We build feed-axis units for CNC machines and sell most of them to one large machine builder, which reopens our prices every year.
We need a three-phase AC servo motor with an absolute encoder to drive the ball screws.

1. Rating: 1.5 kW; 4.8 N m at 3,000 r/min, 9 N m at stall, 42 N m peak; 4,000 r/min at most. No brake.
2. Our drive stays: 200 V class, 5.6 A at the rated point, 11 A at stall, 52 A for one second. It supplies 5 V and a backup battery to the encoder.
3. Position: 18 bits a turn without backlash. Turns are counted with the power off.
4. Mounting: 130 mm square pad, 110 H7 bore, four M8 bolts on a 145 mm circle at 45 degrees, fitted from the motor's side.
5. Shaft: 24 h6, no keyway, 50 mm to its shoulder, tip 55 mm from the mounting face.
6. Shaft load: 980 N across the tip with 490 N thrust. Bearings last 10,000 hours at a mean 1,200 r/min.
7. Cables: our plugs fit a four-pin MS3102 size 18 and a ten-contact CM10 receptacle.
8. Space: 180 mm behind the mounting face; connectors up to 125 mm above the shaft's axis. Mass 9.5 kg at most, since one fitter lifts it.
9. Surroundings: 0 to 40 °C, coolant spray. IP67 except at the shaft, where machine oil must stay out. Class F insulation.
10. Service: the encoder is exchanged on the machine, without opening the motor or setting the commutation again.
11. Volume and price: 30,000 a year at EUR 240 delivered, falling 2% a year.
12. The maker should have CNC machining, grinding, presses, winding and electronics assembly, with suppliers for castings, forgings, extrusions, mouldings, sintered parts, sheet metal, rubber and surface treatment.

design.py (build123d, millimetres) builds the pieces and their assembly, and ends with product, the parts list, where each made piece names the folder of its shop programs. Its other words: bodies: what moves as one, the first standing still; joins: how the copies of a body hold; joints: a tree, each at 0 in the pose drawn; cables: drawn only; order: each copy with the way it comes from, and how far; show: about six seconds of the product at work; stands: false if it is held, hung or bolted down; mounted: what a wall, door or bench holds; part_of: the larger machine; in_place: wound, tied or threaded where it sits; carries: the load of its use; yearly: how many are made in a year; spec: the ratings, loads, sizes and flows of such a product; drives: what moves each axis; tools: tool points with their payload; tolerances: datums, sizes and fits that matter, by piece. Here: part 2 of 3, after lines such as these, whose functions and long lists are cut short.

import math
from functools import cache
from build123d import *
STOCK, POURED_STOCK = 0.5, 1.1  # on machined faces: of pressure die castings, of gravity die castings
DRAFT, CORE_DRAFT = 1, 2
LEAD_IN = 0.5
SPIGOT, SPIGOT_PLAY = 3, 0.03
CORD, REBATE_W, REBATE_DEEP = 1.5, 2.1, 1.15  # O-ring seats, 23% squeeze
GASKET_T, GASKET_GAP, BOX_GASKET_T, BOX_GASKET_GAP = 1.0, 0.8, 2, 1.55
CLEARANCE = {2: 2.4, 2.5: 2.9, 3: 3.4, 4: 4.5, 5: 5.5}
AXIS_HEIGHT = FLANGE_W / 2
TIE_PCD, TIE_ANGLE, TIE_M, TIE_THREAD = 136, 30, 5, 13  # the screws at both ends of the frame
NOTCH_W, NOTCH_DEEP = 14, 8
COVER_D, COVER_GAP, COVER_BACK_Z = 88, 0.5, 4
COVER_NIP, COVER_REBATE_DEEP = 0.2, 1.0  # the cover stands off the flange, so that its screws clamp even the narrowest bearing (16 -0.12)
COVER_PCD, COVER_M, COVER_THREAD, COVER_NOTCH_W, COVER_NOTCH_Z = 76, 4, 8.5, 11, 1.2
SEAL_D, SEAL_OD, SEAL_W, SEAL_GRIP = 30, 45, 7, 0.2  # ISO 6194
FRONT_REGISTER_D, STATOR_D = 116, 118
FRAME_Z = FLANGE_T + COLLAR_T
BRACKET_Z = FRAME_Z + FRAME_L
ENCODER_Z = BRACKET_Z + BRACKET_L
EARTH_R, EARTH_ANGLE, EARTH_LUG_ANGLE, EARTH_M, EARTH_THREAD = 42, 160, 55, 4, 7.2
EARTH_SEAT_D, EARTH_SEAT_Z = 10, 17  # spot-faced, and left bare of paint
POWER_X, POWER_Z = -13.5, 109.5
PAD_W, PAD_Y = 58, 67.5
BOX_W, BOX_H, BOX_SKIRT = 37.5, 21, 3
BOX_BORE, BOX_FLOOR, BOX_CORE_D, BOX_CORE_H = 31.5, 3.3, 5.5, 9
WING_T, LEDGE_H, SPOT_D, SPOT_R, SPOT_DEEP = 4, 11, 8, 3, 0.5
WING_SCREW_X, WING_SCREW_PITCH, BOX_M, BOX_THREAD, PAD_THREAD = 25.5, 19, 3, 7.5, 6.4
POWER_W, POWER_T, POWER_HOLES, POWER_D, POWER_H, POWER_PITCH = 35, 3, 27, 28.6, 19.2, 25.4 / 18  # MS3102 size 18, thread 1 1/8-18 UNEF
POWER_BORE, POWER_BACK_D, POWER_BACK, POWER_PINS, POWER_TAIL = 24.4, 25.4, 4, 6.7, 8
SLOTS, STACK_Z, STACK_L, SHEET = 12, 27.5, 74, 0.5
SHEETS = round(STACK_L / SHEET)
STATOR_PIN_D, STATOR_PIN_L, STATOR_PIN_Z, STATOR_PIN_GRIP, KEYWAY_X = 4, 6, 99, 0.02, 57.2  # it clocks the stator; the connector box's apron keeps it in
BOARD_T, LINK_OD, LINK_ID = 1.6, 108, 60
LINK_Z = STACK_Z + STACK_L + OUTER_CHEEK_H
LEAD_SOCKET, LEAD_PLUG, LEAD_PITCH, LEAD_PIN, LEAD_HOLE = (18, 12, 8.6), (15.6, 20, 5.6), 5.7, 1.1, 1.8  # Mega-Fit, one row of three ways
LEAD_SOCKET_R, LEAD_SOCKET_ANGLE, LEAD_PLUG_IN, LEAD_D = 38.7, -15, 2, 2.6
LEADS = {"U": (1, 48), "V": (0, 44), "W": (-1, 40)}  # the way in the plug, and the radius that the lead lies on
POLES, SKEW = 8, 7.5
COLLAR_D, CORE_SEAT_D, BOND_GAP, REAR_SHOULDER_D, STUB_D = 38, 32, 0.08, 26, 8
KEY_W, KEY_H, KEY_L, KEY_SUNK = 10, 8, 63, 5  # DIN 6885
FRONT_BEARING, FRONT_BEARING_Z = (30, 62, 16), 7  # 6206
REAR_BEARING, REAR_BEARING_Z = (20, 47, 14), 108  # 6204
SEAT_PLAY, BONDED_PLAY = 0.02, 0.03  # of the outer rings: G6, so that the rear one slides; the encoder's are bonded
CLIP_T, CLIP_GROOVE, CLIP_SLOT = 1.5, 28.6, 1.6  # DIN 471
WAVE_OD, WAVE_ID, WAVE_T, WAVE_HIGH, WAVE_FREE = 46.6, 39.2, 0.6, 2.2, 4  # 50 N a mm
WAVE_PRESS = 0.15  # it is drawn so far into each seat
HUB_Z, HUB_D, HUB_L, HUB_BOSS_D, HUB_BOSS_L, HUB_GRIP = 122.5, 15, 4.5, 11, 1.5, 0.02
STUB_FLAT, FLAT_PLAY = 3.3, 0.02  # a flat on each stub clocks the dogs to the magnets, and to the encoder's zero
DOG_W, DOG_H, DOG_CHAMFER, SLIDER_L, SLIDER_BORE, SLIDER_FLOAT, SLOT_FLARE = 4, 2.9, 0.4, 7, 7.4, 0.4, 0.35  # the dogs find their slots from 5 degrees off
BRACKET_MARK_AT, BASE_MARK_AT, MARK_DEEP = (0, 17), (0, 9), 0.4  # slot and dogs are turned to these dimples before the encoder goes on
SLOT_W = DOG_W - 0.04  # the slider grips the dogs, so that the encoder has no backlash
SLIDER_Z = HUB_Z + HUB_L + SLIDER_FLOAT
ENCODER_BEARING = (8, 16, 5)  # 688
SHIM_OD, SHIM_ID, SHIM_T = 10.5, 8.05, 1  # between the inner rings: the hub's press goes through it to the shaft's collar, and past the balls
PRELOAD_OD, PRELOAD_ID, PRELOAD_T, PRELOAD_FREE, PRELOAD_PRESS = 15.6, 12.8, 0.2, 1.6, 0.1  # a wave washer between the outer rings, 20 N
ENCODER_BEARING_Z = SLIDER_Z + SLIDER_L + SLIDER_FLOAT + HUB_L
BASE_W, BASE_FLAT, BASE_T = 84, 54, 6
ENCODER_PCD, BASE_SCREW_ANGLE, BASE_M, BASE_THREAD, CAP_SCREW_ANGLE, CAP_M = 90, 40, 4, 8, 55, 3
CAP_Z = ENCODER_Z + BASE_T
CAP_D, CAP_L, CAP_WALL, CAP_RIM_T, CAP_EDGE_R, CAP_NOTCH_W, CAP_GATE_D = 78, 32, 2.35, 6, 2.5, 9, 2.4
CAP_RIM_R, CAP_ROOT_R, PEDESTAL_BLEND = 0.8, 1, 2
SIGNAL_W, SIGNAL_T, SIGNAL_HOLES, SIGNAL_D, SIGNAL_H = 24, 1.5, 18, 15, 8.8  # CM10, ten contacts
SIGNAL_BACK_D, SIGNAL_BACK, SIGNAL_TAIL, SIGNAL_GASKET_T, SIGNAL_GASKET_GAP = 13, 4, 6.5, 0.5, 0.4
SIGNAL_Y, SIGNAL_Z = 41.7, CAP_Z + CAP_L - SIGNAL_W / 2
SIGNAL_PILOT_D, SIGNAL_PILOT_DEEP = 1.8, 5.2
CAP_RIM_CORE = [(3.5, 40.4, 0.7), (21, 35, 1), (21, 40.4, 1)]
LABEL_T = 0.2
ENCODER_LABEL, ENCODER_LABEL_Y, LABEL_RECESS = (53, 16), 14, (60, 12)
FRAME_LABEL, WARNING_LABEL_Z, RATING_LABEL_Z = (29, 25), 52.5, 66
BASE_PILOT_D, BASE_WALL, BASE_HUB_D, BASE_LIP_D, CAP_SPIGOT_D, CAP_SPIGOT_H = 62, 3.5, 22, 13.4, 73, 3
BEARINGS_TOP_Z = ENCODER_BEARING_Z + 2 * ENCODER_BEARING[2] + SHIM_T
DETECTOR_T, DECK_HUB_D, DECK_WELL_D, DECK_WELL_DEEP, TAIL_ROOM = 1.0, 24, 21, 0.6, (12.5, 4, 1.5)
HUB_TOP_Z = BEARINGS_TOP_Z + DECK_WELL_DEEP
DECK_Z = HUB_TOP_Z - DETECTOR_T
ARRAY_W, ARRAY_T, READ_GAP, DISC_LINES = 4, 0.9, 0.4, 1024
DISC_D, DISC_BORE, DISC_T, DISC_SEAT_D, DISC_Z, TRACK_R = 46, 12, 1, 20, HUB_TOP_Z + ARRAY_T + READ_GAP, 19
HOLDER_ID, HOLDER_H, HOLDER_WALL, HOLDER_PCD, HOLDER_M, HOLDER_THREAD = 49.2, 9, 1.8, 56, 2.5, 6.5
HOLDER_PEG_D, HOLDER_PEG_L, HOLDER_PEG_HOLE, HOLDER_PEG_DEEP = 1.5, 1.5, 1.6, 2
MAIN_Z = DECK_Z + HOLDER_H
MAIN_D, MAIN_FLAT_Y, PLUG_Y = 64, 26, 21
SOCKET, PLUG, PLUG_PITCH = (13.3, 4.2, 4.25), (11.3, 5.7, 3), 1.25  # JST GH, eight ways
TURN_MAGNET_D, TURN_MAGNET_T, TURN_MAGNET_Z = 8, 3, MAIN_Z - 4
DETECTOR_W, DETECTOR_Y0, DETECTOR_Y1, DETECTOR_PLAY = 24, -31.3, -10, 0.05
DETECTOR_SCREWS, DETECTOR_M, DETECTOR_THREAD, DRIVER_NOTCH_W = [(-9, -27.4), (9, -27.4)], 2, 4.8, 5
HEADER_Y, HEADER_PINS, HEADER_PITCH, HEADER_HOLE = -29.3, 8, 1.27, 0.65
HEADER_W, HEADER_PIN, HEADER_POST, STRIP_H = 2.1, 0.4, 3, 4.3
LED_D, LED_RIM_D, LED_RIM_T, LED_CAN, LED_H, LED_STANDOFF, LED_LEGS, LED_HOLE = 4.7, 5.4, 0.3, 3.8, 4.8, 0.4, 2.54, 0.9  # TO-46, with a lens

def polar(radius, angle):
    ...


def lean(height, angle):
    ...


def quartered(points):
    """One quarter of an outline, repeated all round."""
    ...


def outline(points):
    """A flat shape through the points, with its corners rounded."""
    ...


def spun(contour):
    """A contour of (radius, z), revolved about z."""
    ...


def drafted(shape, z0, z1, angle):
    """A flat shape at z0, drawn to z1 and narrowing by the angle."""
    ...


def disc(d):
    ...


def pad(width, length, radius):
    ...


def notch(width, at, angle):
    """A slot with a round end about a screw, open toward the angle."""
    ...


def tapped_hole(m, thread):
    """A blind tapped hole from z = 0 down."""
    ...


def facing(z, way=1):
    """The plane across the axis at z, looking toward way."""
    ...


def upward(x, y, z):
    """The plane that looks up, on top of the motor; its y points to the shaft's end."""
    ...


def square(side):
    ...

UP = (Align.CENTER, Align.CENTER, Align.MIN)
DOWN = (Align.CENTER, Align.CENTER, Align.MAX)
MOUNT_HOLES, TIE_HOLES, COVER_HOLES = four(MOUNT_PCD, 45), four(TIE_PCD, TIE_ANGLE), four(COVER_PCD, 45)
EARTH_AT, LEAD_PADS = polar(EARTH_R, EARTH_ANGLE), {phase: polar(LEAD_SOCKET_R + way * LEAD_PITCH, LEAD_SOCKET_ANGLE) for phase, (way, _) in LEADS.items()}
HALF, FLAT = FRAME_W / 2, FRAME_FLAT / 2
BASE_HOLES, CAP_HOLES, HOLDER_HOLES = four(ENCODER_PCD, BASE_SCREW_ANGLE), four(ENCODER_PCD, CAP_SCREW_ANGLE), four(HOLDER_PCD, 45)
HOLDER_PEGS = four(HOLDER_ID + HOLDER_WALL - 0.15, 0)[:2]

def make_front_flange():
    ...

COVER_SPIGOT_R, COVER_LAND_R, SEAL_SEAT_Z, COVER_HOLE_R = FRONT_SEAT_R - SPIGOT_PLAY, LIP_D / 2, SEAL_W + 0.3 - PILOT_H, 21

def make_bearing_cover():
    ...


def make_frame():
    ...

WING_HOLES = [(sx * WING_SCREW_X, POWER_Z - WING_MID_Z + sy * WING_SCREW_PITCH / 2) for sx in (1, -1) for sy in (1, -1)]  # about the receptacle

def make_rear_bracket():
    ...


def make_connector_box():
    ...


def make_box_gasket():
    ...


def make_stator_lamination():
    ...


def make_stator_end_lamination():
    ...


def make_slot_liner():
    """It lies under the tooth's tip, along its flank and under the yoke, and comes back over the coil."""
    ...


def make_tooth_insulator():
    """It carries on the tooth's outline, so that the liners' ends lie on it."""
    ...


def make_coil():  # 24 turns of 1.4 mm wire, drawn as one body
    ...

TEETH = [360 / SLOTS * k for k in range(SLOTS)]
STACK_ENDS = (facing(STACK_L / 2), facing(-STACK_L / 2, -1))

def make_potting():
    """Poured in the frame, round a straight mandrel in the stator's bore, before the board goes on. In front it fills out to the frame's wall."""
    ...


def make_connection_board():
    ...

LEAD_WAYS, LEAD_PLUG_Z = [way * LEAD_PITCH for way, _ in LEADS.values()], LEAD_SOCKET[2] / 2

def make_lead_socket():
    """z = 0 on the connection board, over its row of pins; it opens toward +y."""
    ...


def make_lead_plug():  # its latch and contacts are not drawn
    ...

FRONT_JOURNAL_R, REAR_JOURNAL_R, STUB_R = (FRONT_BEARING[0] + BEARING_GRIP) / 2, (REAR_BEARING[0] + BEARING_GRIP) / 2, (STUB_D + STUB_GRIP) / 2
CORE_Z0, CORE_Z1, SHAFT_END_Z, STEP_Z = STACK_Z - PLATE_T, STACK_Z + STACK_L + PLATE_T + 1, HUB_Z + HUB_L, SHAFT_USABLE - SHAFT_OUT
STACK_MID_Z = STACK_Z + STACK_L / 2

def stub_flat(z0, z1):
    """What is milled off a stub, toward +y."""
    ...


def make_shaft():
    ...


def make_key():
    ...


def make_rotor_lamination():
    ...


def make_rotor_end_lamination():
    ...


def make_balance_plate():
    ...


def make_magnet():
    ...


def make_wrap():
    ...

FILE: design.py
# ================================================================ Oldham coupling
def hub_bore(less=0.0):
    with BuildSketch() as bore:
        Circle(STUB_R - HUB_GRIP / 2 - less)
        with Locations((0, STUB_FLAT + FLAT_PLAY - less)):
            Rectangle(STUB_D, STUB_D, align=(Align.CENTER, Align.MIN), mode=Mode.SUBTRACT)
    return bore.sketch


DOG_FLANK = [(DOG_W / 2, HUB_L), (DOG_W / 2, HUB_L + DOG_H - DOG_CHAMFER), (DOG_W / 2 - DOG_CHAMFER, HUB_L + DOG_H)]


def make_coupling_hub():
    with BuildPart() as hub:
        Cylinder(HUB_BOSS_D / 2, HUB_BOSS_L, align=UP)
        with BuildSketch(Plane.XY.offset(HUB_BOSS_L)):
            Circle(HUB_D / 2)
        extrude(amount=HUB_L - HUB_BOSS_L)
        with BuildSketch(Plane.YZ):
            add(outline(DOG_FLANK + [(-y, z) for y, z in DOG_FLANK[::-1]]))
        extrude(amount=HUB_D, both=True)
        Cylinder(HUB_D / 2, HUB_L + DOG_H, align=UP, mode=Mode.INTERSECT)
        extrude(hub_bore(), HUB_L + DOG_H, mode=Mode.SUBTRACT)
    return hub.part


def slider(slot_w):
    mid, outer, inner, mouth = SLIDER_L / 2, HUB_D / 2, SLIDER_BORE / 2, SLOT_W / 2 + SLOT_FLARE
    flank = [(mouth, mid), (slot_w / 2, mid - mouth + slot_w / 2), (slot_w / 2, mid - DOG_H)]
    with BuildPart() as body:
        add(spun([(inner + 0.06, -mid), (outer - 0.06, -mid), (outer, 0), (outer - 0.06, mid), (inner + 0.06, mid), (inner, 0)]))
        with BuildSketch(Plane.XZ, Plane.YZ.rotated((180, 0, 0))):  # a slot in each face, at right angles
            add(outline(flank + [(-x, z) for x, z in flank[::-1]]))
        extrude(amount=HUB_D, both=True, mode=Mode.SUBTRACT)
    return body.part


def make_coupling_slider():
    return slider(SLOT_W)


# ================================================================ encoder base (z = 0 on the bracket)
PILOT_R, PILOT_L, SMALL_SEAT_R = (BASE_PILOT_D - SPIGOT_PLAY) / 2, SPIGOT - 0.3, (ENCODER_BEARING[1] + BONDED_PLAY) / 2
BASE_LIP_Z, BASE_TOP, BASE_DECK, BASE_WELL = ENCODER_BEARING_Z - ENCODER_Z, HUB_TOP_Z - ENCODER_Z, DECK_Z - ENCODER_Z, BEARINGS_TOP_Z - ENCODER_Z
BASE_CORNER_R = math.hypot(BASE_W, BASE_FLAT) / 2 + 1
TOWER_R, SPIGOT_TOP, DECK_UNDER = BASE_PILOT_D / 2, BASE_T + CAP_SPIGOT_H, BASE_DECK - 4
BASE_FRONT = [(PILOT_R - LEAD_IN, -PILOT_L), (PILOT_R, LEAD_IN - PILOT_L), (PILOT_R, 0), (BASE_CORNER_R, 0)]
BASE_DECK_CUT = [(DECK_HUB_D / 2 - 0.3, BASE_TOP), (DECK_HUB_D / 2, BASE_TOP - 0.3), (DECK_HUB_D / 2, BASE_DECK), (TOWER_R + 1, BASE_DECK)]
BASE_SEAT_CUT = [(CAP_SPIGOT_D / 2 - LEAD_IN, SPIGOT_TOP), (CAP_SPIGOT_D / 2, SPIGOT_TOP - LEAD_IN), (CAP_SPIGOT_D / 2, BASE_T), (BASE_CORNER_R, BASE_T)]
BASE_BORE = [(DECK_WELL_D / 2, BASE_TOP), (DECK_WELL_D / 2, BASE_WELL), (SMALL_SEAT_R + 0.3, BASE_WELL), (SMALL_SEAT_R, BASE_WELL - 0.3), (SMALL_SEAT_R, BASE_LIP_Z), (BASE_LIP_D / 2 - 0.5, BASE_LIP_Z)]


def encoder_outline(less=0.0):
    return outline(quartered([(BASE_W / 2 - less, BASE_FLAT / 2 - less / 2, 3), (BASE_FLAT / 2 - less / 2, BASE_W / 2 - less, 3)]))


def base_hollow():
    """The room under the deck, for the coupling."""
    wall, hub, lip = PILOT_R - BASE_WALL, BASE_HUB_D / 2, BASE_LIP_Z - 1.2
    with BuildPart() as hollow:
        add(spun([(0, -PILOT_L), (wall, -PILOT_L), (wall - 0.6, DECK_UNDER, 1.5), (hub + 0.5, DECK_UNDER, 1.5), (hub, lip), (BASE_LIP_D / 2 + 0.1, lip), (BASE_LIP_D / 2, BASE_LIP_Z + STOCK), (0, BASE_LIP_Z + STOCK)]))
        with Locations(*HOLDER_HOLES):
            add(drafted(disc(7), DECK_UNDER + 1, BASE_DECK - HOLDER_THREAD - 3, CORE_DRAFT), mode=Mode.SUBTRACT)
        with Locations(BASE_MARK_AT):
            add(drafted(disc(2), lip, lip + MARK_DEEP, 20))
    return hollow.part


@cache
def base_casting():
    seat, ring = BASE_T + STOCK, CAP_SPIGOT_D / 2
    with BuildPart() as casting:
        add(drafted(encoder_outline(), -STOCK, seat, 1.5))
        add(drafted(disc(BASE_PILOT_D + 2.4 * STOCK), -STOCK, -PILOT_L, CORE_DRAFT))
        add(spun([(0, seat), (TOWER_R + 0.4, seat), (TOWER_R, BASE_DECK + STOCK), (DECK_HUB_D / 2 + 0.6, BASE_DECK + STOCK), (DECK_HUB_D / 2 + STOCK, BASE_TOP), (0, BASE_TOP)]))
        with Locations((0, HEADER_Y - TAIL_ROOM[1] / 2)):  # room for the pin header's tails
            add(drafted(pad(TAIL_ROOM[0], 2 * TAIL_ROOM[1], 1), BASE_DECK + STOCK, BASE_DECK - TAIL_ROOM[2], 5), mode=Mode.SUBTRACT)
        add(spun([(ring + 0.6, seat), (ring + STOCK, SPIGOT_TOP), (ring - 2.4, SPIGOT_TOP), (ring - 2.6, seat)]))
        add(base_hollow(), mode=Mode.SUBTRACT)
        add(drafted(disc(2 * SMALL_SEAT_R - 0.6), BASE_TOP, BASE_LIP_Z + STOCK, 2.5), mode=Mode.SUBTRACT)
    return casting.part


def make_encoder_base():
    with BuildPart() as base:
        add(base_casting())
        add(spun([*BASE_FRONT, (BASE_CORNER_R, -PILOT_L)]), mode=Mode.SUBTRACT)
        add(spun([*BASE_DECK_CUT, (TOWER_R + 1, BASE_TOP)]), mode=Mode.SUBTRACT)
        add(spun([*BASE_SEAT_CUT, (BASE_CORNER_R, SPIGOT_TOP)]), mode=Mode.SUBTRACT)
        add(spun([(0, BASE_TOP), *BASE_BORE, (0, BASE_LIP_Z)]), mode=Mode.SUBTRACT)
        for holes, d in ((BASE_HOLES, CLEARANCE[BASE_M]), (CAP_HOLES, CAP_M)):
            with Locations(*holes):
                Hole(d / 2)
        with Locations(facing(BASE_DECK)):
            for holes, m, thread in ((HOLDER_HOLES, HOLDER_M, HOLDER_THREAD), (DETECTOR_SCREWS, DETECTOR_M, DETECTOR_THREAD)):
                with Locations(*holes):
                    add(tapped_hole(m, thread), mode=Mode.SUBTRACT)
            with Locations(*HOLDER_PEGS):
                Hole(HOLDER_PEG_HOLE / 2, HOLDER_PEG_DEEP)
    return base.part


# ================================================================ encoder works (the shaft's z = 0 is at its coupling end)
ENCODER_SHAFT_Z = ENCODER_BEARING_Z - HUB_L
ENCODER_SHAFT_L, CUP_DEEP = TURN_MAGNET_Z + 1.5 - ENCODER_SHAFT_Z, 1.5
FLAT_L, COLLAR_AT, DISC_AT = HUB_L + 0.3, BEARINGS_TOP_Z - ENCODER_SHAFT_Z, DISC_Z - ENCODER_SHAFT_Z
ENCODER_SHAFT_FRONT = [(STUB_R - 0.3, 0), (STUB_R, 0.6), (STUB_R, COLLAR_AT), (HUB_BOSS_D / 2, COLLAR_AT), (HUB_BOSS_D / 2, COLLAR_AT + 0.6), (DISC_SEAT_D / 2, COLLAR_AT + 0.6)]
ENCODER_SHAFT_REAR = [(DISC_BORE / 2 - 0.35, ENCODER_SHAFT_L), (DISC_BORE / 2 - 0.05, ENCODER_SHAFT_L - 0.3), (DISC_BORE / 2 - 0.05, DISC_AT), (DISC_SEAT_D / 2, DISC_AT)]
CUP_D = TURN_MAGNET_D + 0.1


def make_encoder_shaft():
    with BuildPart() as shaft:
        add(spun([(0, 0), *ENCODER_SHAFT_FRONT, *ENCODER_SHAFT_REAR[::-1], (0, ENCODER_SHAFT_L)]))
        with Locations((0, 0, ENCODER_SHAFT_L)):
            Hole(CUP_D / 2, CUP_DEEP)
        add(stub_flat(0, FLAT_L), mode=Mode.SUBTRACT)
    return shaft.part


def ring(outer, inner, height):
    with BuildPart() as body:
        with BuildSketch():
            Circle(outer / 2)
            Circle(inner / 2, mode=Mode.SUBTRACT)
        extrude(amount=height)
    return body.part


def make_code_disc():
    """The tracks lie on its underside. Within the play of its bore it is pushed until they run true, and then the glue is cured."""
    return ring(DISC_D, DISC_BORE, DISC_T)


def make_photodiode_array():
    with BuildPart() as array:
        Box(ARRAY_W, ARRAY_W, ARRAY_T, align=UP)
    return array.part


def make_turn_magnet():
    with BuildPart() as magnet:
        Cylinder(TURN_MAGNET_D / 2, TURN_MAGNET_T, align=UP)
    return magnet.part


def make_holder_ring():
    """It keeps dust off the disc, holds the LED over the tracks and carries the main board."""
    inner, top, arm = HOLDER_ID / 2, HOLDER_H, HOLDER_H - 2
    with BuildPart() as holder:
        add(spun([(inner, 0), (inner + HOLDER_WALL - 0.15, 0), (inner + HOLDER_WALL, top), (inner - 0.15, top)]))
        with Locations(*HOLDER_HOLES):
            add(drafted(disc(5.9), top, 0, DRAFT))
        with Locations(*HOLDER_PEGS):
            Cylinder(HOLDER_PEG_D / 2, HOLDER_PEG_L, align=DOWN)
        chamfer(holder.edges().group_by(Axis.Z)[0], 0.3)
        add(Pos(0, -(TRACK_R + inner + 1) / 2) * drafted(pad(5, inner + 1 - TRACK_R, 0.5), top, arm, DRAFT))
        add(Pos(0, -TRACK_R) * drafted(disc(LED_D + 2 * HOLDER_WALL), top, DISC_Z + DISC_T + 1 - DECK_Z, DRAFT))
        with Locations((0, -TRACK_R, top)):
            CounterBoreHole(LED_D / 2 + 0.05, LED_RIM_D / 2 + 0.1, LED_STANDOFF + LED_RIM_T)
        with Locations(*HOLDER_HOLES):
            add(drafted(disc(CLEARANCE[HOLDER_M] + 0.1), 0, top, 0.6), mode=Mode.SUBTRACT)
        with Locations((0, -inner, 0)):  # the detector board reaches out through here
            Box(DETECTOR_W + 1, 10, DETECTOR_T + 0.5, align=UP, mode=Mode.SUBTRACT)
    return holder.part


HEADER_AT = [((k - (HEADER_PINS - 1) / 2) * HEADER_PITCH, HEADER_Y) for k in range(HEADER_PINS)]
PLUG_WAYS = [(k - 3.5) * PLUG_PITCH for k in range(8)]
HEADER_NETS = ["+3V3", "GND", *(f"{wave}_{track}" for track in ("MASTER", "NONIUS", "SEGMENT") for wave in ("SIN", "COS"))]
PLUG_NETS = ["+5V", "GND", "VBAT", "SHIELD", "RQ+", "RQ-", "SD+", "SD-"]
LED_AT = [(way * LED_LEGS / 2, -TRACK_R) for way in (-1, 1)]


def make_detector_board():
    """Its hollow edge lies on the base's hub, which sets the array under the tracks."""
    with BuildPart() as board:
        with BuildSketch():
            with Locations((0, (DETECTOR_Y0 + DETECTOR_Y1) / 2)):
                RectangleRounded(DETECTOR_W, DETECTOR_Y1 - DETECTOR_Y0, 1)
            Circle(DECK_HUB_D / 2 + DETECTOR_PLAY, mode=Mode.SUBTRACT)
            with Locations(*DETECTOR_SCREWS):
                Circle(CLEARANCE[DETECTOR_M] / 2, mode=Mode.SUBTRACT)
            with Locations(*HEADER_AT):
                Circle(HEADER_HOLE / 2, mode=Mode.SUBTRACT)
        extrude(amount=DETECTOR_T)
    return board.part


def make_main_board():
    with BuildPart() as board:
        with BuildSketch():
            Circle(MAIN_D / 2)
            with Locations((0, MAIN_FLAT_Y)):
                Rectangle(MAIN_D, MAIN_D, align=(Align.CENTER, Align.MIN), mode=Mode.SUBTRACT)
            for screw in DETECTOR_SCREWS:
                add(notch(DRIVER_NOTCH_W, screw, 270), mode=Mode.SUBTRACT)
            for holes, d in ((HOLDER_HOLES, HOLDER_M + 0.2), (HEADER_AT, HEADER_HOLE), (LED_AT, LED_HOLE)):
                with Locations(*holes):
                    Circle(d / 2, mode=Mode.SUBTRACT)
        extrude(amount=BOARD_T)
    return board.part


def make_pin_header():
    """z = 0 on the detector board."""
    stack, tail = MAIN_Z - STRIP_H - HUB_TOP_Z, DETECTOR_T + 0.5
    with BuildPart() as header:
        Box(HEADER_PINS * HEADER_PITCH, HEADER_W, stack, align=UP)
        with Locations(*[(x, 0, -tail) for x, _ in HEADER_AT]):
            Box(HEADER_PIN, HEADER_PIN, tail + stack + HEADER_POST, align=UP)
    return header.part


def make_socket_strip():
    """z = 0 under the main board, which lifts off the header with it."""
    with BuildPart() as strip:
        Box(HEADER_PINS * HEADER_PITCH + 0.4, HEADER_W, STRIP_H, align=DOWN)
        with Locations(*[(x, 0) for x, _ in HEADER_AT]):
            Box(HEADER_PIN, HEADER_PIN / 2, BOARD_T + 0.8, align=UP)
            with Locations((0, 0, -STRIP_H)):
                Box(HEADER_PIN, HEADER_PIN, HEADER_POST + 0.5, align=UP, mode=Mode.SUBTRACT)
    return strip.part


def make_board_socket():
    """It opens toward +y."""
    with BuildPart() as socket:
        Box(SOCKET[0], SOCKET[1], SOCKET[2], align=UP)
        with Locations((0, 0.8, 0.6)):
            Box(PLUG[0], SOCKET[1], PLUG[2], align=UP, mode=Mode.SUBTRACT)
    return socket.part


def make_harness_plug():
    with BuildPart() as plug:
        with Locations((0, 0.8 + (PLUG[1] - SOCKET[1]) / 2, 0.6)):
            Box(*PLUG, align=UP)
        with Locations(*[(x, PLUG[1], 0.6 + PLUG[2] / 2) for x in PLUG_WAYS]):
            Box(1, PLUG[1], 1.2, mode=Mode.SUBTRACT)
    return plug.part


def make_led():
    """A point source at the focus of the lens in its can."""
    with BuildPart() as led:
        add(spun([(0, 0), (LED_RIM_D / 2, 0), (LED_RIM_D / 2, LED_RIM_T), (LED_D / 2, LED_RIM_T), (LED_D / 2, LED_CAN, 0.2), (0, LED_CAN)]))
        with Locations((0, 0, LED_H)):
            Sphere(LED_D / 2 - 0.1, align=DOWN)
        with Locations(*[(x, 0) for x, _ in LED_AT]):
            Box(0.5, 0.5, LED_STANDOFF + BOARD_T + 1, align=DOWN)
    return led.part


# ================================================================ encoder cap (z = 0 on the base)
PEDESTAL = upward(0, SIGNAL_Y, SIGNAL_Z - CAP_Z)


def cap_hollow():
    inner, roof = CAP_D / 2 - CAP_WALL, CAP_L - CAP_WALL
    return spun([(0, 0), (CAP_SPIGOT_D / 2 + REBATE_W, 0), (CAP_SPIGOT_D / 2 + REBATE_W - 0.05, REBATE_DEEP), (inner, REBATE_DEEP), (inner - lean(roof, 1.8), roof, 1), (0, roof)])


def cap_side_holes():
    """What the slide forms in the pedestal."""
    with BuildPart() as holes:
        with Locations(PEDESTAL):
            add(drafted(disc(SIGNAL_BACK_D + 0.4), 0, -8, DRAFT))
            with Locations(*square(SIGNAL_HOLES)):
                Cylinder(SIGNAL_PILOT_D / 2, SIGNAL_PILOT_DEEP, align=DOWN)
            with GridLocations(SIGNAL_HOLES + 1.6, 0, 2, 1):  # cored out
                add(drafted(pad(2.2, 11, 1), 0, -4.5, DRAFT))
    return holes.part

def cap_pedestal():
    """The receptacle's pad; its flanks sweep out into the cup."""
    half, r = SIGNAL_W / 2 + 0.4, CAP_D / 2 - CAP_EDGE_R / 2
    meet, slope = math.sqrt(r * r - half * half), math.degrees(math.asin(half / r))
    flank = [(half + 2 * PEDESTAL_BLEND, meet - 7), (half + 2 * PEDESTAL_BLEND, meet - lean(2 * PEDESTAL_BLEND, slope + 15)), (half, meet + 0.6, PEDESTAL_BLEND), (half, SIGNAL_Y + 2)]
    with BuildPart() as pedestal:
        add(drafted(outline(flank + [(-x, *rest) for x, *rest in flank[::-1]]), CAP_RIM_T - 1, CAP_L, DRAFT))
        split(bisect_by=Plane.XZ.offset(-SIGNAL_Y), keep=Keep.TOP)
    return pedestal.part


def make_encoder_cap():
    outer, foot, sunk = CAP_D / 2, CAP_D / 2 + CAP_ROOT_R + 0.2, CAP_RIM_T - 1
    with BuildPart() as cap:
        add(spun([(0, sunk), (foot, sunk), (foot, CAP_RIM_T), (outer, CAP_RIM_T, CAP_ROOT_R), (outer - lean(CAP_L - CAP_RIM_T, 1.8), CAP_L, CAP_EDGE_R), (0, CAP_L)]))
        add(cap_pedestal())
        rim = drafted(encoder_outline(0.1), 0, CAP_RIM_T, DRAFT)
        add(rim.fillet(CAP_RIM_R, rim.edges().group_by(Axis.Z)[-1]))
        add(cap_hollow(), mode=Mode.SUBTRACT)
        add(cap_side_holes(), mode=Mode.SUBTRACT)
        for side in (1, -1):  # the rim is cored out from below
            with PolarLocations(0, 4):
                add(drafted(outline([(side * x, y, r) for x, y, r in CAP_RIM_CORE][::side]), 0, CAP_RIM_T - CAP_WALL, DRAFT), mode=Mode.SUBTRACT)
        for k, hole in enumerate(BASE_HOLES):  # the encoder comes off the motor with its cap on
            add(drafted(notch(CAP_NOTCH_W, hole, 45 + 90 * k), CAP_RIM_T, 0, DRAFT), mode=Mode.SUBTRACT)
        with Locations(*CAP_HOLES):
            Hole(CLEARANCE[CAP_M] / 2)
        with BuildSketch(Plane.XY.offset(CAP_L)):  # the label's recess, and the gate's dimple
            with Locations((0, ENCODER_LABEL_Y)):
                RectangleRounded(ENCODER_LABEL[0] + 0.4, ENCODER_LABEL[1] + 0.4, 0.7)
            with Locations((0, ENCODER_LABEL_Y - 2)):
                RectangleRounded(*LABEL_RECESS, 1)
            Circle(CAP_GATE_D)
            Circle(CAP_GATE_D / 2, mode=Mode.SUBTRACT)
        extrude(amount=-LABEL_T, mode=Mode.SUBTRACT)
    return cap.part


def label(size):
    with BuildPart() as film:
        extrude(pad(*size, 0.5), LABEL_T)
    return film.part


def make_encoder_label():
    return label(ENCODER_LABEL)


def make_frame_label():
    """One blank serves for the warnings, of burns too, and for the ratings."""
    return label(FRAME_LABEL)


# ================================================================ receptacles (z = 0 under the flange)
POWER_CONTACTS = dict(zip("ADCB", square(POWER_PINS)))  # arrangement 18-10: on the pins' face, A to D run clockwise from the key
SIGNAL_CONTACTS = [((k - (n - 1) / 2) * 2.2, y) for n, y in ((3, -2.1), (4, 0), (3, 2.1)) for k in range(n)]


def flange_plate(side, thickness, bore, holes, hole_d):
    with BuildPart() as plate:
        with BuildSketch():
            RectangleRounded(side, side, (side - holes) / 2 - 0.5)
            Circle(bore / 2, mode=Mode.SUBTRACT)
            with Locations(*square(holes)):
                Circle(hole_d / 2, mode=Mode.SUBTRACT)
        extrude(amount=thickness)
    return plate.part


def ridges(radius, z0, count, pitch):  # a coupling thread, drawn as rings
    return [p for k in range(count) for p in ((radius - 0.55 * pitch, z0 + k * pitch), (radius, z0 + (k + 0.42) * pitch), (radius, z0 + (k + 0.58) * pitch))] + [(radius - 0.55 * pitch, z0 + count * pitch)]


def make_power_shell():
    r, top, bore = POWER_D / 2, POWER_T + POWER_H, POWER_BORE / 2
    with BuildPart() as shell:
        add(flange_plate(POWER_W, POWER_T, POWER_BORE, POWER_HOLES, 3.2))
        add(spun([(bore - 1, -POWER_BACK), (POWER_BACK_D / 2, -POWER_BACK), (POWER_BACK_D / 2, POWER_T), (r - 0.55 * POWER_PITCH, POWER_T), *ridges(r, POWER_T + 2, 11, POWER_PITCH),
                  (r - 1, top), (bore + 0.3, top), (bore, top - 0.3), (bore, POWER_T + 1), (bore - 1, POWER_T + 1)]))
        with Locations((0, bore, POWER_T + 1)):  # the key
            Box(1.6, 2.6, POWER_H - 2.5, align=UP)
    return shell.part


def make_power_insert():
    with BuildPart() as insert:
        with BuildSketch(Plane.XY.offset(-POWER_BACK)):
            Circle(POWER_BORE / 2 - 1)
            with Locations(*POWER_CONTACTS.values()):
                Circle(1.6, mode=Mode.SUBTRACT)
        extrude(amount=POWER_BACK + POWER_T + 1)
    return insert.part


def make_power_contact():
    tip = POWER_T + POWER_H - 2.5
    return spun([(0, 3.5 - POWER_TAIL), (1.35, 3.5 - POWER_TAIL), (1.35, -POWER_TAIL), (1.6, -POWER_TAIL), (1.6, POWER_T + 1), (1.2, POWER_T + 1), (1.2, tip, 1.1), (0, tip)])


def make_power_gasket():
    return flange_plate(POWER_W, GASKET_T, POWER_BACK_D + 0.4, POWER_HOLES, 3.4)


def make_signal_shell():
    r, bore = SIGNAL_D / 2, SIGNAL_D / 2 - 1.2
    with BuildPart() as shell:
        add(flange_plate(SIGNAL_W, SIGNAL_T, 2 * bore, SIGNAL_HOLES, 2.6))
        add(spun([(bore - 1.3, -SIGNAL_BACK), (SIGNAL_BACK_D / 2, -SIGNAL_BACK), (SIGNAL_BACK_D / 2, SIGNAL_T), (r - 0.55 * 0.75, SIGNAL_T), *ridges(r, SIGNAL_T + 2.2, 6, 0.75),
                  (r - 0.5, SIGNAL_H), (bore, SIGNAL_H), (bore, 0), (bore - 1.3, 0)]))
        with PolarLocations(r - 0.4, 2):  # the plug's latches ride on these
            with Locations((0, 0, SIGNAL_T)):
                Box(1.2, 3, SIGNAL_H - SIGNAL_T - 1, align=UP)
        with PolarLocations(bore, 3, 240):  # keys
            Box(1.6, 1.2, SIGNAL_H - 1.5, align=UP)
    return shell.part


def make_signal_insert():
    with BuildPart() as insert:
        with BuildSketch():
            Circle(SIGNAL_D / 2 - 2.5)
            with Locations(*SIGNAL_CONTACTS):
                Circle(0.5, mode=Mode.SUBTRACT)
        extrude(amount=-SIGNAL_BACK)
    return insert.part


def make_signal_contact():
    return spun([(0, -SIGNAL_TAIL), (0.5, -SIGNAL_TAIL), (0.5, 0), (0.4, 0), (0.4, SIGNAL_H - 3, 0.3), (0, SIGNAL_H - 3)])


def make_signal_gasket():
    return flange_plate(SIGNAL_W, SIGNAL_GASKET_T, SIGNAL_BACK_D + 0.4, SIGNAL_HOLES, 2.6)


# ================================================================ standard parts
def ball_track(size, play=0.0):  # the balls, drawn as one ring
    bore, outside, width = size
    return Pos(0, 0, width / 2) * Solid.make_torus((bore + outside) / 4, 0.145 * (outside - bore) + play)


def inner_ring(size, edge):
    bore, outside, width = size
    rim = bore / 2 + 0.16 * (outside - bore)
    with BuildPart() as inner:
        add(spun([(bore / 2, 0, edge), (rim, 0), (rim, width), (bore / 2, width, edge)]))
        add(ball_track(size, 0.02), mode=Mode.SUBTRACT)
    return inner.part


def outer_ring(size, edge):
    """With the balls and both seals."""
    bore, outside, width = size
    seal, land, sunk = bore / 2 + 0.17 * (outside - bore), outside / 2 - 0.13 * (outside - bore), 0.04 * width
    with BuildPart() as outer:
        add(spun([(seal, sunk), (land, sunk), (land, 0), (outside / 2, 0, edge), (outside / 2, width, edge), (land, width), (land, width - sunk), (seal, width - sunk)]))
        add(ball_track(size))
    return outer.part


def make_oil_seal():
    """z = 0 on its closed back. The open side, with the sprung lip, is turned out to the machine's oil."""
    r, h, w = SEAL_D / 2, (SEAL_OD + SEAL_GRIP - SEAL_D) / 2, SEAL_W
    case = [(0.93, 0), (1, 0.1), (1, 0.9), (0.93, 1), (0.76, 1), (0.72, 0.95), (0.72, 0.28)]
    lip = [(0.3, 0.28), (0.25, 0.42), (0.3, 0.56), (0.3, 0.76), (0.36, 0.8), (0.36, 0.88), (0.3, 0.95), (0.23, 0.95), (0, 0.72), (0.205, 0.28), (0.21, 0.2), (0, 0.1), (0, 0.04), (0.22, 0.02), (0.25, 0)]
    with BuildPart() as seal:
        with BuildSketch(Plane.XZ):
            Polygon(*[(r + a * h, b * w) for a, b in case], *[(r + a * w, b * w) for a, b in lip], align=None)
            with Locations((r + 0.34 * w, 0.66 * w)):
                Circle(0.07 * w)  # the garter spring
        revolve(axis=Axis.Z)
    return seal.part


def wave_washer(outer, inner, thick, high):
    rise = (high - thick) / 2
    edges = [Edge.make_spline([(*polar(d / 2, a), rise + polar(rise, 3 * a)[0]) for a in range(0, 360, 10)], periodic=True) for d in (inner, outer)]
    with BuildPart() as washer:
        extrude(Face.make_surface_from_curves(*edges), amount=thick, dir=(0, 0, 1))
    return washer.part


def make_wave_washer():
    return wave_washer(WAVE_OD, WAVE_ID, WAVE_T, WAVE_HIGH + 2 * WAVE_PRESS)


def make_preload_washer():
    return wave_washer(PRELOAD_OD, PRELOAD_ID, PRELOAD_T, SHIM_T + 2 * PRELOAD_PRESS)


def make_stator_pin():
    """ISO 2338."""
    r, edge = STATOR_PIN_D / 2, 0.4
    return spun([(0, 0), (r - edge, 0), (r, edge), (r, STATOR_PIN_L - edge), (r - edge, STATOR_PIN_L), (0, STATOR_PIN_L)])


def make_circlip():
    inner, band, lug, gap, across = CLIP_GROOVE / 2, 3.5, 5, 4.2, 4.1
    with BuildPart() as clip:
        with BuildSketch() as flat:
            with Locations((0, 0.2 * band)):
                Circle(inner + 0.8 * band)
            with Locations((-across, -0.6 * inner), (across, -0.6 * inner)):
                Rectangle(4, inner + lug, align=(Align.CENTER, Align.MAX))
            Circle(inner + lug, mode=Mode.INTERSECT)
            Circle(inner, mode=Mode.SUBTRACT)
            Rectangle(gap, inner + 2 * lug, align=(Align.CENTER, Align.MAX), mode=Mode.SUBTRACT)
            fillet(flat.vertices(), 0.5)
            with Locations((-across, -16.8), (across, -16.8)):
                Circle(1, mode=Mode.SUBTRACT)
        extrude(amount=CLIP_T)
    return clip.part


LUG_T, LUG_TUBE, LUG_REACH, LUG_BARREL = 0.8, 3.9, 12, 5  # DIN 46234 4-2.5


def make_earth_lug():
    with BuildPart() as lug:
        with BuildSketch():
            Circle(4)
            Rectangle(8, LUG_TUBE, align=(Align.MIN, Align.CENTER))
            Circle(2.15, mode=Mode.SUBTRACT)
        extrude(amount=LUG_T)
        with BuildSketch(Plane.YZ.offset(LUG_REACH)), Locations((0, LUG_TUBE / 2)):
            Circle(LUG_TUBE / 2 - 0.05)
            Circle(LUG_TUBE / 2 - LUG_T, mode=Mode.SUBTRACT)
        extrude(amount=-LUG_BARREL)
    return lug.part


def o_ring(bore):
    with BuildPart() as seal:
        Torus((bore + CORD) / 2, CORD / 2)
    return seal.part


SPRING_WASHER = {3: (5.6, 1.0), 4: (7.0, 1.2), 5: (8.8, 1.6)}  # DIN 7980: across, thick
WASHER_T = 0.5


def spring_washer(m):
    across, thick = SPRING_WASHER[m]
    with BuildPart() as washer:
        add(ring(across, m + 0.1, thick))
        with Locations(Location((across / 2, 0, thick / 2), (30, 0, 0))):
            Box(across / 2, 0.25, 4 * thick, mode=Mode.SUBTRACT)
    return washer.part


def shank(m, length):
    return [(0, -length), (0.38 * m, -length), (m / 2, 0.12 * m - length), (m / 2, 0)]


def cap_screw(m, length):
    """ISO 4762."""
    head, key = {3: (5.5, 2.5), 4: (7, 3), 5: (8.5, 4)}[m]
    with BuildPart() as screw:
        add(spun([*shank(m, length), (head / 2, 0), (head / 2, 0.9 * m), (head / 2 - 0.1 * m, m), (0, m)]))
        with BuildSketch(Plane.XY.offset(m)):
            RegularPolygon(key / 2, 6, major_radius=False)
        extrude(amount=-0.55 * m, mode=Mode.SUBTRACT)
    return screw.part


def pan_screw(m, length):
    """ISO 7045; the 2.2 is a tapping screw."""
    head, high = {2: (4, 1.6), 2.2: (4.2, 1.83), 2.5: (5, 2.1), 3: (5.6, 2.4), 4: (8, 3.1)}[m]
    body = [(0, -length), (0.2, -length), (m / 2, 0.8 * m - length), (m / 2, 0)] if m == 2.2 else shank(m, length)
    with BuildPart() as screw:
        add(spun([*body, (head / 2, 0), (head / 2, high, 0.55 * high), (0, high)]))
        with BuildSketch(Plane.XY.offset(high)):
            Rectangle(0.52 * head, 0.13 * head)
            Rectangle(0.13 * head, 0.52 * head)
        extrude(amount=-0.6 * high, mode=Mode.SUBTRACT)
    return screw.part


# ================================================================ assembly
MOTOR = Pos(0, 0, AXIS_HEIGHT) * Rot(90, 0, 0)


def at(z, xy=(0, 0), turn=0, way=1):
    """A place on the motor; with way = -1 the piece is turned over, about y."""
    return MOTOR * Pos(*xy, z) * Rot(0, 0, turn) * Rot(0, 0 if way > 0 else 180, 0)


def on_top(x, y, z):
    return MOTOR * upward(x, y, z).location


def spot(x, y, z):
    return [x, -z, y + AXIS_HEIGHT]


BOX = on_top(POWER_X, PAD_Y, POWER_Z)
POWER_Y = PAD_Y + BOX_H + GASKET_GAP
POWER = on_top(POWER_X, POWER_Y, POWER_Z)
SIGNAL = on_top(0, SIGNAL_Y + SIGNAL_GASKET_GAP, SIGNAL_Z)
EARTH_Z = BRACKET_Z + EARTH_SEAT_Z
LEAD_Z = LINK_Z + BOARD_T + LEAD_PLUG_Z
LEAD_SOCKET_AT = at(LINK_Z + BOARD_T, LEAD_PADS["V"], LEAD_SOCKET_ANGLE)
PACK = SHEETS // 2  # sheets in each of the rotor's two packs
CAP_SCREW_Z = CAP_Z + CAP_RIM_T

if __name__ == "__main__":
    stator_sheet, rotor_sheet, insulator, liner, coil, magnet = make_stator_lamination(), make_rotor_lamination(), make_tooth_insulator(), make_slot_liner(), make_coil(), make_magnet()
    stator_end, rotor_end = make_stator_end_lamination(), make_rotor_end_lamination()
    plate, hub, power_contact, signal_contact = make_balance_plate(), make_coupling_hub(), make_power_contact(), make_signal_contact()
    small_inner, small_outer, small_ring = inner_ring(ENCODER_BEARING, 0.2), outer_ring(ENCODER_BEARING, 0.2), o_ring(FRONT_BEARING[1])
    lock_3, lock_4, lock_5, washer = spring_washer(3), spring_washer(4), spring_washer(5), ring(7, 3.2, WASHER_T)
    small_bearings = [at(ENCODER_BEARING_Z + k * (ENCODER_BEARING[2] + SHIM_T)) for k in (0, 1)]
    assembly = Compound(children=[
        at(0) * make_front_flange(),  # Front flange-1
        at(0) * make_bearing_cover(),  # Bearing cover-1
        at(FRAME_Z) * make_frame(),  # Frame-1
        at(BRACKET_Z) * make_rear_bracket(),  # Rear bracket-1
        BOX * make_connector_box(),  # Connector box-1
        BOX * Pos(0, 0, (BOX_GASKET_GAP - BOX_GASKET_T) / 2) * make_box_gasket(),  # Box gasket-1
        *[at(STACK_Z + k * SHEET, turn=angle) * stator_sheet for angle in TEETH for k in range(SHEETS - 1)],  # Stator lamination
        *[at(STACK_Z + STACK_L - SHEET, turn=angle) * stator_end for angle in TEETH],  # Stator end lamination
        on_top(0, HALF - STATOR_PIN_L, STATOR_PIN_Z) * make_stator_pin(),  # Stator pin-1
        *[at(STACK_MID_Z, turn=angle) * end.location * insulator for angle in TEETH for end in STACK_ENDS],  # Tooth insulator
        *[at(STACK_MID_Z, turn=angle) * Rot(flip, 0, 0) * liner for angle in TEETH for flip in (0, 180)],  # Slot liner
        *[at(STACK_MID_Z, turn=angle) * coil for angle in TEETH],  # Coil
        at(STACK_MID_Z) * make_potting(),  # Potting-1
        at(LINK_Z) * make_connection_board(),  # Connection board-1
        LEAD_SOCKET_AT * make_lead_socket(),  # Lead socket-1
        LEAD_SOCKET_AT * make_lead_plug(),  # Lead plug-1
        at(0) * make_shaft(),  # Shaft-1
        on_top(0, CORE_SEAT_D / 2 - KEY_SUNK, STACK_MID_Z) * make_key(),  # Key-1
        *[at(STACK_MID_Z + way * k * SHEET, way=way) * rotor_sheet for way in (-1, 1) for k in range(PACK - 1)],  # Rotor lamination
        *[at(STACK_MID_Z + way * (PACK - 1) * SHEET, way=way) * rotor_end for way in (-1, 1)],  # Rotor end lamination
        *[at(z) * plate for z in (CORE_Z0, STACK_Z + STACK_L)],  # Balance plate
        *[at(STACK_MID_Z, way=way) * Rot(0, 0, SKEW / 2 + 360 / POLES * k) * magnet for way in (-1, 1) for k in range(POLES)],  # Magnet
        at(STACK_MID_Z) * make_wrap(),  # Magnet wrap-1
        at(FRONT_BEARING_Z) * inner_ring(FRONT_BEARING, 1),  # Front bearing inner ring-1
        at(FRONT_BEARING_Z) * outer_ring(FRONT_BEARING, 1),  # Front bearing outer ring-1
        at(REAR_BEARING_Z) * inner_ring(REAR_BEARING, 1),  # Rear bearing inner ring-1
        at(REAR_BEARING_Z) * outer_ring(REAR_BEARING, 1),  # Rear bearing outer ring-1
        at(FRONT_BEARING_Z - CLIP_T) * make_circlip(),  # Circlip-1
        at(REAR_BEARING_Z + REAR_BEARING[2] - WAVE_PRESS) * make_wave_washer(),  # Wave washer-1
        at(SEAL_SEAT_Z, way=-1) * make_oil_seal(),  # Oil seal-1
        *[at(z) * small_ring for z in (COVER_BACK_Z + (COVER_NIP + COVER_REBATE_DEEP) / 2, ENCODER_Z - REBATE_DEEP / 2)],  # Spigot O-ring
        at(FRAME_Z + REBATE_DEEP / 2) * o_ring(FRONT_REGISTER_D),  # Front O-ring-1
        at(BRACKET_Z - REBATE_DEEP / 2) * o_ring(STATOR_D),  # Rear O-ring-1
        at(CAP_Z + REBATE_DEEP / 2) * o_ring(CAP_SPIGOT_D),  # Cap O-ring-1
        *[at(COVER_NOTCH_Z, xy, way=-1) * cap_screw(COVER_M, 10) for xy in COVER_HOLES],  # Cover screw
        *[at(NOTCH_DEEP, xy, way=-1) * lock_5 for xy in TIE_HOLES],  # Spring washer M5
        *[at(NOTCH_DEEP - SPRING_WASHER[5][1], xy, way=-1) * cap_screw(TIE_M, 20) for xy in TIE_HOLES],  # Flange screw
        *[at(ENCODER_Z, xy) * lock_5 for xy in TIE_HOLES],  # Spring washer M5
        *[at(ENCODER_Z + SPRING_WASHER[5][1], xy) * cap_screw(TIE_M, 40) for xy in TIE_HOLES],  # Bracket screw
        at(EARTH_Z, EARTH_AT, EARTH_LUG_ANGLE - 180, -1) * make_earth_lug(),  # Earth lug-1
        at(EARTH_Z - LUG_T - SPRING_WASHER[4][1], EARTH_AT, way=-1) * pan_screw(EARTH_M, 8),  # Earth screw-1
        *[BOX * Pos(*xy, WING_T - SPOT_DEEP + SPRING_WASHER[3][1]) * cap_screw(BOX_M, 10) for xy in WING_HOLES],  # Box screw
        POWER * Pos(0, 0, -(GASKET_GAP + GASKET_T) / 2) * make_power_gasket(),  # Power gasket-1
        POWER * make_power_shell(),  # Power receptacle shell-1
        POWER * make_power_insert(),  # Power receptacle insert-1
        *[POWER * Pos(*xy) * power_contact for xy in POWER_CONTACTS.values()],  # Power receptacle contact
        *[POWER * Pos(*xy, POWER_T + SPRING_WASHER[3][1]) * cap_screw(BOX_M, 10) for xy in square(POWER_HOLES)],  # Receptacle screw
        at(HUB_Z) * hub,  # Coupling hub-1
        at(ENCODER_BEARING_Z, turn=90, way=-1) * hub,  # Coupling hub-2
        at(SLIDER_Z + SLIDER_L / 2) * make_coupling_slider(),  # Coupling slider-1
        at(ENCODER_Z) * make_encoder_base(),  # Encoder base-1
        *[place * small_inner for place in small_bearings],  # Encoder bearing inner ring
        *[place * small_outer for place in small_bearings],  # Encoder bearing outer ring
        at(ENCODER_BEARING_Z + ENCODER_BEARING[2]) * ring(SHIM_OD, SHIM_ID, SHIM_T),  # Bearing shim-1
        at(ENCODER_BEARING_Z + ENCODER_BEARING[2] - PRELOAD_PRESS) * make_preload_washer(),  # Preload washer-1
        at(ENCODER_SHAFT_Z, turn=90) * make_encoder_shaft(),  # Encoder shaft-1
        at(DISC_Z) * make_code_disc(),  # Code disc-1
        at(TURN_MAGNET_Z) * make_turn_magnet(),  # Turn magnet-1
        at(DECK_Z) * make_detector_board(),  # Detector board-1
        at(HUB_TOP_Z, (0, -TRACK_R)) * make_photodiode_array(),  # Photodiode array-1
        at(HUB_TOP_Z, (0, HEADER_Y)) * make_pin_header(),  # Pin header-1
        *[at(HUB_TOP_Z, xy) * pan_screw(DETECTOR_M, 5) for xy in DETECTOR_SCREWS],  # Detector screw
        at(DECK_Z) * make_holder_ring(),  # Holder ring-1
        at(MAIN_Z - LED_STANDOFF, (0, -TRACK_R), way=-1) * make_led(),  # Encoder LED-1
        at(MAIN_Z, (0, HEADER_Y)) * make_socket_strip(),  # Socket strip-1
        at(MAIN_Z) * make_main_board(),  # Main board-1
        at(MAIN_Z + BOARD_T, (0, PLUG_Y)) * make_board_socket(),  # Board socket-1
        at(MAIN_Z + BOARD_T, (0, PLUG_Y)) * make_harness_plug(),  # Harness plug-1
        *[at(MAIN_Z + BOARD_T, xy) * pan_screw(HOLDER_M, 16) for xy in HOLDER_HOLES],  # Board screw
        at(CAP_Z) * make_encoder_cap(),  # Encoder cap-1
        SIGNAL * Pos(0, 0, -(SIGNAL_GASKET_GAP + SIGNAL_GASKET_T) / 2) * make_signal_gasket(),  # Signal gasket-1
        SIGNAL * make_signal_shell(),  # Signal receptacle shell-1
        SIGNAL * make_signal_insert(),  # Signal receptacle insert-1
        *[SIGNAL * Pos(*xy) * signal_contact for xy in SIGNAL_CONTACTS],  # Signal receptacle contact
        *[SIGNAL * Pos(*xy, SIGNAL_T) * pan_screw(2.2, 6.5) for xy in square(SIGNAL_HOLES)],  # Signal screw
        *[at(CAP_SCREW_Z, xy) * washer for xy in CAP_HOLES],  # Washer M3
        *[at(CAP_SCREW_Z + WASHER_T, xy) * lock_3 for xy in CAP_HOLES],  # Spring washer M3
        *[BOX * Pos(*xy, WING_T - SPOT_DEEP) * lock_3 for xy in WING_HOLES],  # Spring washer M3
        *[POWER * Pos(*xy, POWER_T) * lock_3 for xy in square(POWER_HOLES)],  # Spring washer M3
        *[at(CAP_SCREW_Z + WASHER_T + SPRING_WASHER[3][1], xy) * pan_screw(CAP_M, 12) for xy in CAP_HOLES],  # Cap screw
        *[at(CAP_Z, xy) * lock_4 for xy in BASE_HOLES],  # Spring washer M4
        *[at(EARTH_Z - LUG_T, EARTH_AT, way=-1) * lock_4],  # Spring washer M4
        *[at(CAP_Z + SPRING_WASHER[4][1], xy) * cap_screw(BASE_M, 14) for xy in BASE_HOLES],  # Encoder screw
        at(CAP_Z + CAP_L - LABEL_T, (0, ENCODER_LABEL_Y)) * make_encoder_label(),  # Encoder label-1
        *[at(z, (side * HALF, 0)) * Rot(0, side * 90, 0) * make_frame_label() for side, z in ((-1, WARNING_LABEL_Z), (1, RATING_LABEL_Z))],  # Frame label
    ])

# ================================================================ product
REAR, FRONT, TOP, THROUGH_WINDOW = [0, -1, 0], [0, 1, 0], [0, 0, 1], [0, 0.6, 0.8]


def copies(name, count, first=1):
    return [f"{name}-{k}" for k in range(first, first + count)]


def put(names, way=None, travel=30):
    names = [names] if isinstance(names, str) else names
    return {"put": names, "from": way, "travel": travel} if way else {"put": names}


def made(folder, material, finish, **more):
    return {"folder": folder, "material": material, "finish": finish, **more}


def bought(name, material, finish, grams, **more):
    return {"bought": name, "material": material, "finish": finish, "grams": grams, **more}


def steel(name):
    return {"bought": name, "finish": "zinc steel"}


def pack_sheets(kind, count, k):
    return [*copies(f"{kind} lamination", count - 1, k * (count - 1) + 1), f"{kind} end lamination-{k + 1}"]


def segment_sheets(tooth):
    return pack_sheets("Stator", SHEETS, tooth)


def stacked(name, sheets, way):
    """The stamping die does this, a sheet a stroke; the assembler handles only the pack."""
    return {"group": name, "steps": [put(sheets[-1]), *[put(sheet, way, 5) for sheet in sheets[-2::-1]]]}


def locked(sheets):
    return [[a, b, "press"] for a, b in zip(sheets, sheets[1:])]


def tooth_steps(tooth):
    pair, pack = 2 * tooth + 1, f"stator pack {tooth + 1}"
    flanks = [along(TEETH[tooth] + side * 100) for side in (1, -1)]
    return [stacked(pack, segment_sheets(tooth), FRONT), put(f"@{pack}"),
            put(f"Tooth insulator-{pair}", REAR, 15), put(f"Tooth insulator-{pair + 1}", FRONT, 15),
            put(f"Slot liner-{pair}", flanks[0], 15), put(f"Slot liner-{pair + 1}", flanks[1], 15),  # their flaps stand open until the coil is wound
            {"put": [f"Coil-{tooth + 1}"], "in_place": "wound"}]


def tooth_joins(tooth):
    sheets, pair, coil = segment_sheets(tooth), 2 * tooth + 1, f"Coil-{tooth + 1}"
    return [*locked(sheets), [sheets[0], "Frame-1", "glue"],
            [f"Tooth insulator-{pair}", sheets[-1], "glue"], [f"Tooth insulator-{pair + 1}", sheets[0], "glue"],  # peg and winding hold them until the resin sets
            *[[coil, f"{part}-{k}", "glue"] for part in ("Tooth insulator", "Slot liner") for k in (pair, pair + 1)],  # the resin soaks the winding
            [coil, "Potting-1", "glue"], [coil, "Connection board-1", "solder"]]


ROTOR_PACKS = [pack_sheets("Rotor", PACK, k) for k in (0, 1)]
MAGNETS = copies("Magnet", 2 * POLES)
MAGNET_WAYS = [polar(1, 90 + way * (SKEW / 2 + 360 / POLES * k - 90)) for way in (-1, 1) for k in range(POLES)]
POWER_RECEPTACLE = ["Power receptacle shell-1", "Power receptacle insert-1", *copies("Power receptacle contact", 4)]
SIGNAL_RECEPTACLE = ["Signal receptacle shell-1", "Signal receptacle insert-1", *copies("Signal receptacle contact", 10)]
POWER_NAME, SIGNAL_NAME = "box receptacle MS3102A18-10P, 4 pins, 500 V 23 A", "sealed encoder receptacle CM10-R10P, 10 pins, 3 A, IP67"
FRONT_NAME, PLUG_NAME = "deep-groove ball bearing 6206-2RS, 30 x 62 x 16", "keyed wire-to-board connector JST GH, 8 ways, 1 A"
LEAD_NAME = "keyed and latched wire-to-board power connector Mega-Fit, 3 ways, 600 V, 23 A steady"


def via(x, y, z, way):
    return ["housing", spot(x, y, z), way]


def along(angle):
    x, y = polar(1, angle)
    return [x, 0, y]


def to_contact(pin):
    (px, py), cup = POWER_CONTACTS[pin], POWER_Y - POWER_TAIL
    return [via(POWER_X + px, PAD_Y - 6, POWER_Z + 9 - py, TOP), via(POWER_X + px, PAD_Y + BOX_FLOOR, POWER_Z + 6.2 - py, THROUGH_WINDOW),
            via(POWER_X + px, cup, POWER_Z - py, TOP), via(POWER_X + px, cup + 3, POWER_Z - py, TOP)]


def toward(start, reach, angle):
    return [a + b for a, b in zip(start, polar(reach, angle))]


def phase_lead(phase, pin, finish):
    """One short bow from the plug to the window, long enough to plug in with the bracket held off the frame."""
    (way, lane), out = LEADS[phase], LEAD_SOCKET_ANGLE + 90
    tail = [via(*toward(LEAD_PADS[phase], LEAD_PLUG_IN + LEAD_PLUG[1] + reach, out), LEAD_Z, along(out)) for reach in (-3, 0)]
    bow = [via(*polar(lane, angle), LEAD_Z, along(angle + 90)) for angle in (45, 80 - 5 * way)]
    return {"d": LEAD_D, "finish": finish, "through": [*tail, *bow, *to_contact(pin)]}


def earth_lead():
    crimp = [via(*toward(EARTH_AT, reach, EARTH_LUG_ANGLE), EARTH_Z - LUG_TUBE / 2, along(EARTH_LUG_ANGLE)) for reach in (LUG_REACH, LUG_REACH + 2)]
    return {"d": LEAD_D, "finish": "green plastic", "through": [*crimp, *to_contact("D")]}

def signal_wire(way, contact, colour):
    """It loops over the main board, long enough to be unplugged with the cap off."""
    (px, py), x, low, high, fold = SIGNAL_CONTACTS[contact], PLUG_WAYS[way], MAIN_Z + BOARD_T + 0.6 + PLUG[2] / 2, CAP_Z + CAP_L - CAP_WALL - 1, 10
    bend, tail = (high - low) / 2, SIGNAL_Y + SIGNAL_GASKET_GAP - SIGNAL_TAIL
    return {"d": 0.8, "finish": f"{colour} plastic", "through": [
        via(x, PLUG_Y + 3, low, TOP), via(x, PLUG_Y + 5, low, TOP), via(x, PLUG_Y + 5 + bend, low + bend, REAR), via(x, PLUG_Y + 5, high, along(270)),
        via(x, 0, high, along(270)), via(fold, x - fold, high, along(0)), via(2 * fold - x, 0, high, TOP), via(fold - x, MAIN_FLAT_Y + 1, low, along(140)), via(px, tail, SIGNAL_Z - py, TOP)]}


product = {
    "name": "AC servo motor, 130 mm flange, 1.5 kW, with absolute encoder",
    "yearly": 30000,
    "pieces": {
        "Front flange": made("front_flange", "aluminium A356", "black paint"),  # its machined faces stay bare, as do those of frame, bracket and box
        "Bearing cover": made("bearing_cover", "aluminium A380", "#8d8b89 aluminium"),
        "Frame": made("frame", "aluminium 6063-T6", "black paint"),
        "Rear bracket": made("rear_bracket", "aluminium A356", "black paint"),
        "Connector box": made("connector_box", "aluminium A380", "black paint"),
        "Box gasket": made("box_gasket", "rubber NBR", "black rubber"),
        "Stator lamination": made("stator_lamination", "electrical steel M400-50A", "steel"),
        "Stator end lamination": made("stator_end_lamination", "electrical steel M400-50A", "steel"),
        "Tooth insulator": made("tooth_insulator", "PBT-GF30 V0", "#e8e2cf plastic"),
        "Slot liner": made("slot_liner", "PET", "white plastic"),  # class F laminate, aramid paper on both faces of a polyester film (NMN), listed by its core
        "Connection board": made("connection_board", "FR4", "green"),
        "Shaft": made("shaft", "steel C45", "bright steel"),
        "Rotor lamination": made("rotor_lamination", "electrical steel M400-50A", "steel"),
        "Rotor end lamination": made("rotor_end_lamination", "electrical steel M400-50A", "steel"),
        "Balance plate": made("balance_plate", "stainless steel 304", "stainless steel"),
        "Coupling hub": made("coupling_hub", "sintered steel", "steel"),
        "Coupling slider": made("coupling_slider", "PEEK", "#c9b99b plastic"),
        "Encoder base": made("encoder_base", "aluminium A380", "#6f7173 aluminium"),
        "Encoder shaft": made("encoder_shaft", "stainless steel 303", "stainless steel"),
        "Holder ring": made("holder_ring", "PBT-GF30", "black plastic"),
        "Detector board": made("detector_board", "FR4", "green"),
        "Main board": made("main_board", "FR4", "green"),
        "Encoder cap": made("encoder_cap", "PBT-GF30 V0", "#1b1c1f plastic"),
        "Encoder label": made("encoder_label", "PET", "white plastic"),
        "Frame label": made("frame_label", "PET", "white plastic"),
        "Coil": bought("enamelled copper winding wire 1.4 mm, grade 2, class F, 5.0 m for 24 turns", "copper", "copper", 69),
        "Potting": bought("epoxy potting resin, class F", "epoxy", "clear", 89),
        "Magnet": bought("sintered NdFeB loaf magnet N42SH, 23 x 5 x 37, nickel-plated", "neodymium", "nickel", 25),
        "Magnet wrap": bought("resin-impregnated glass banding tape", "glass epoxy", "#cdbf8a plastic", 37),
        "Key": bought("parallel key DIN6885 A 10 x 8 x 63, steel C45", "steel C45", "steel", 38),
        "Front bearing inner ring": bought(FRONT_NAME, "bearing steel 100Cr6", "bright steel", 60),
        "Front bearing outer ring": bought(FRONT_NAME, "bearing steel 100Cr6", "bright steel", 140),
        "Rear bearing inner ring": {"bought": "BEARING 6204"},
        "Rear bearing outer ring": {"bought": "BEARING 6204"},
        "Encoder bearing inner ring": {"bought": "BEARING 688"},
        "Encoder bearing outer ring": {"bought": "BEARING 688"},
        "Bearing shim": bought(f"ground inner-ring spacer for bearing 688, 8 x {SHIM_OD} x {SHIM_T}, steel", "steel", "steel", 0.3),
        "Preload washer": bought(f"wave spring washer for a 16 mm bearing, {PRELOAD_OD} x {PRELOAD_ID} x {PRELOAD_T}, free height {PRELOAD_FREE}, 20 N at {SHIM_T}", "spring steel", "bright steel", 0.1, flexible=True),
        "Stator pin": {"bought": f"ISO2338 {STATOR_PIN_D}x{STATOR_PIN_L}"},
        "Circlip": bought("shaft circlip DIN 471 30 x 1.5, groove 28.6 x 1.6", "spring steel", "blackened spring steel", 3.2, flexible=True),
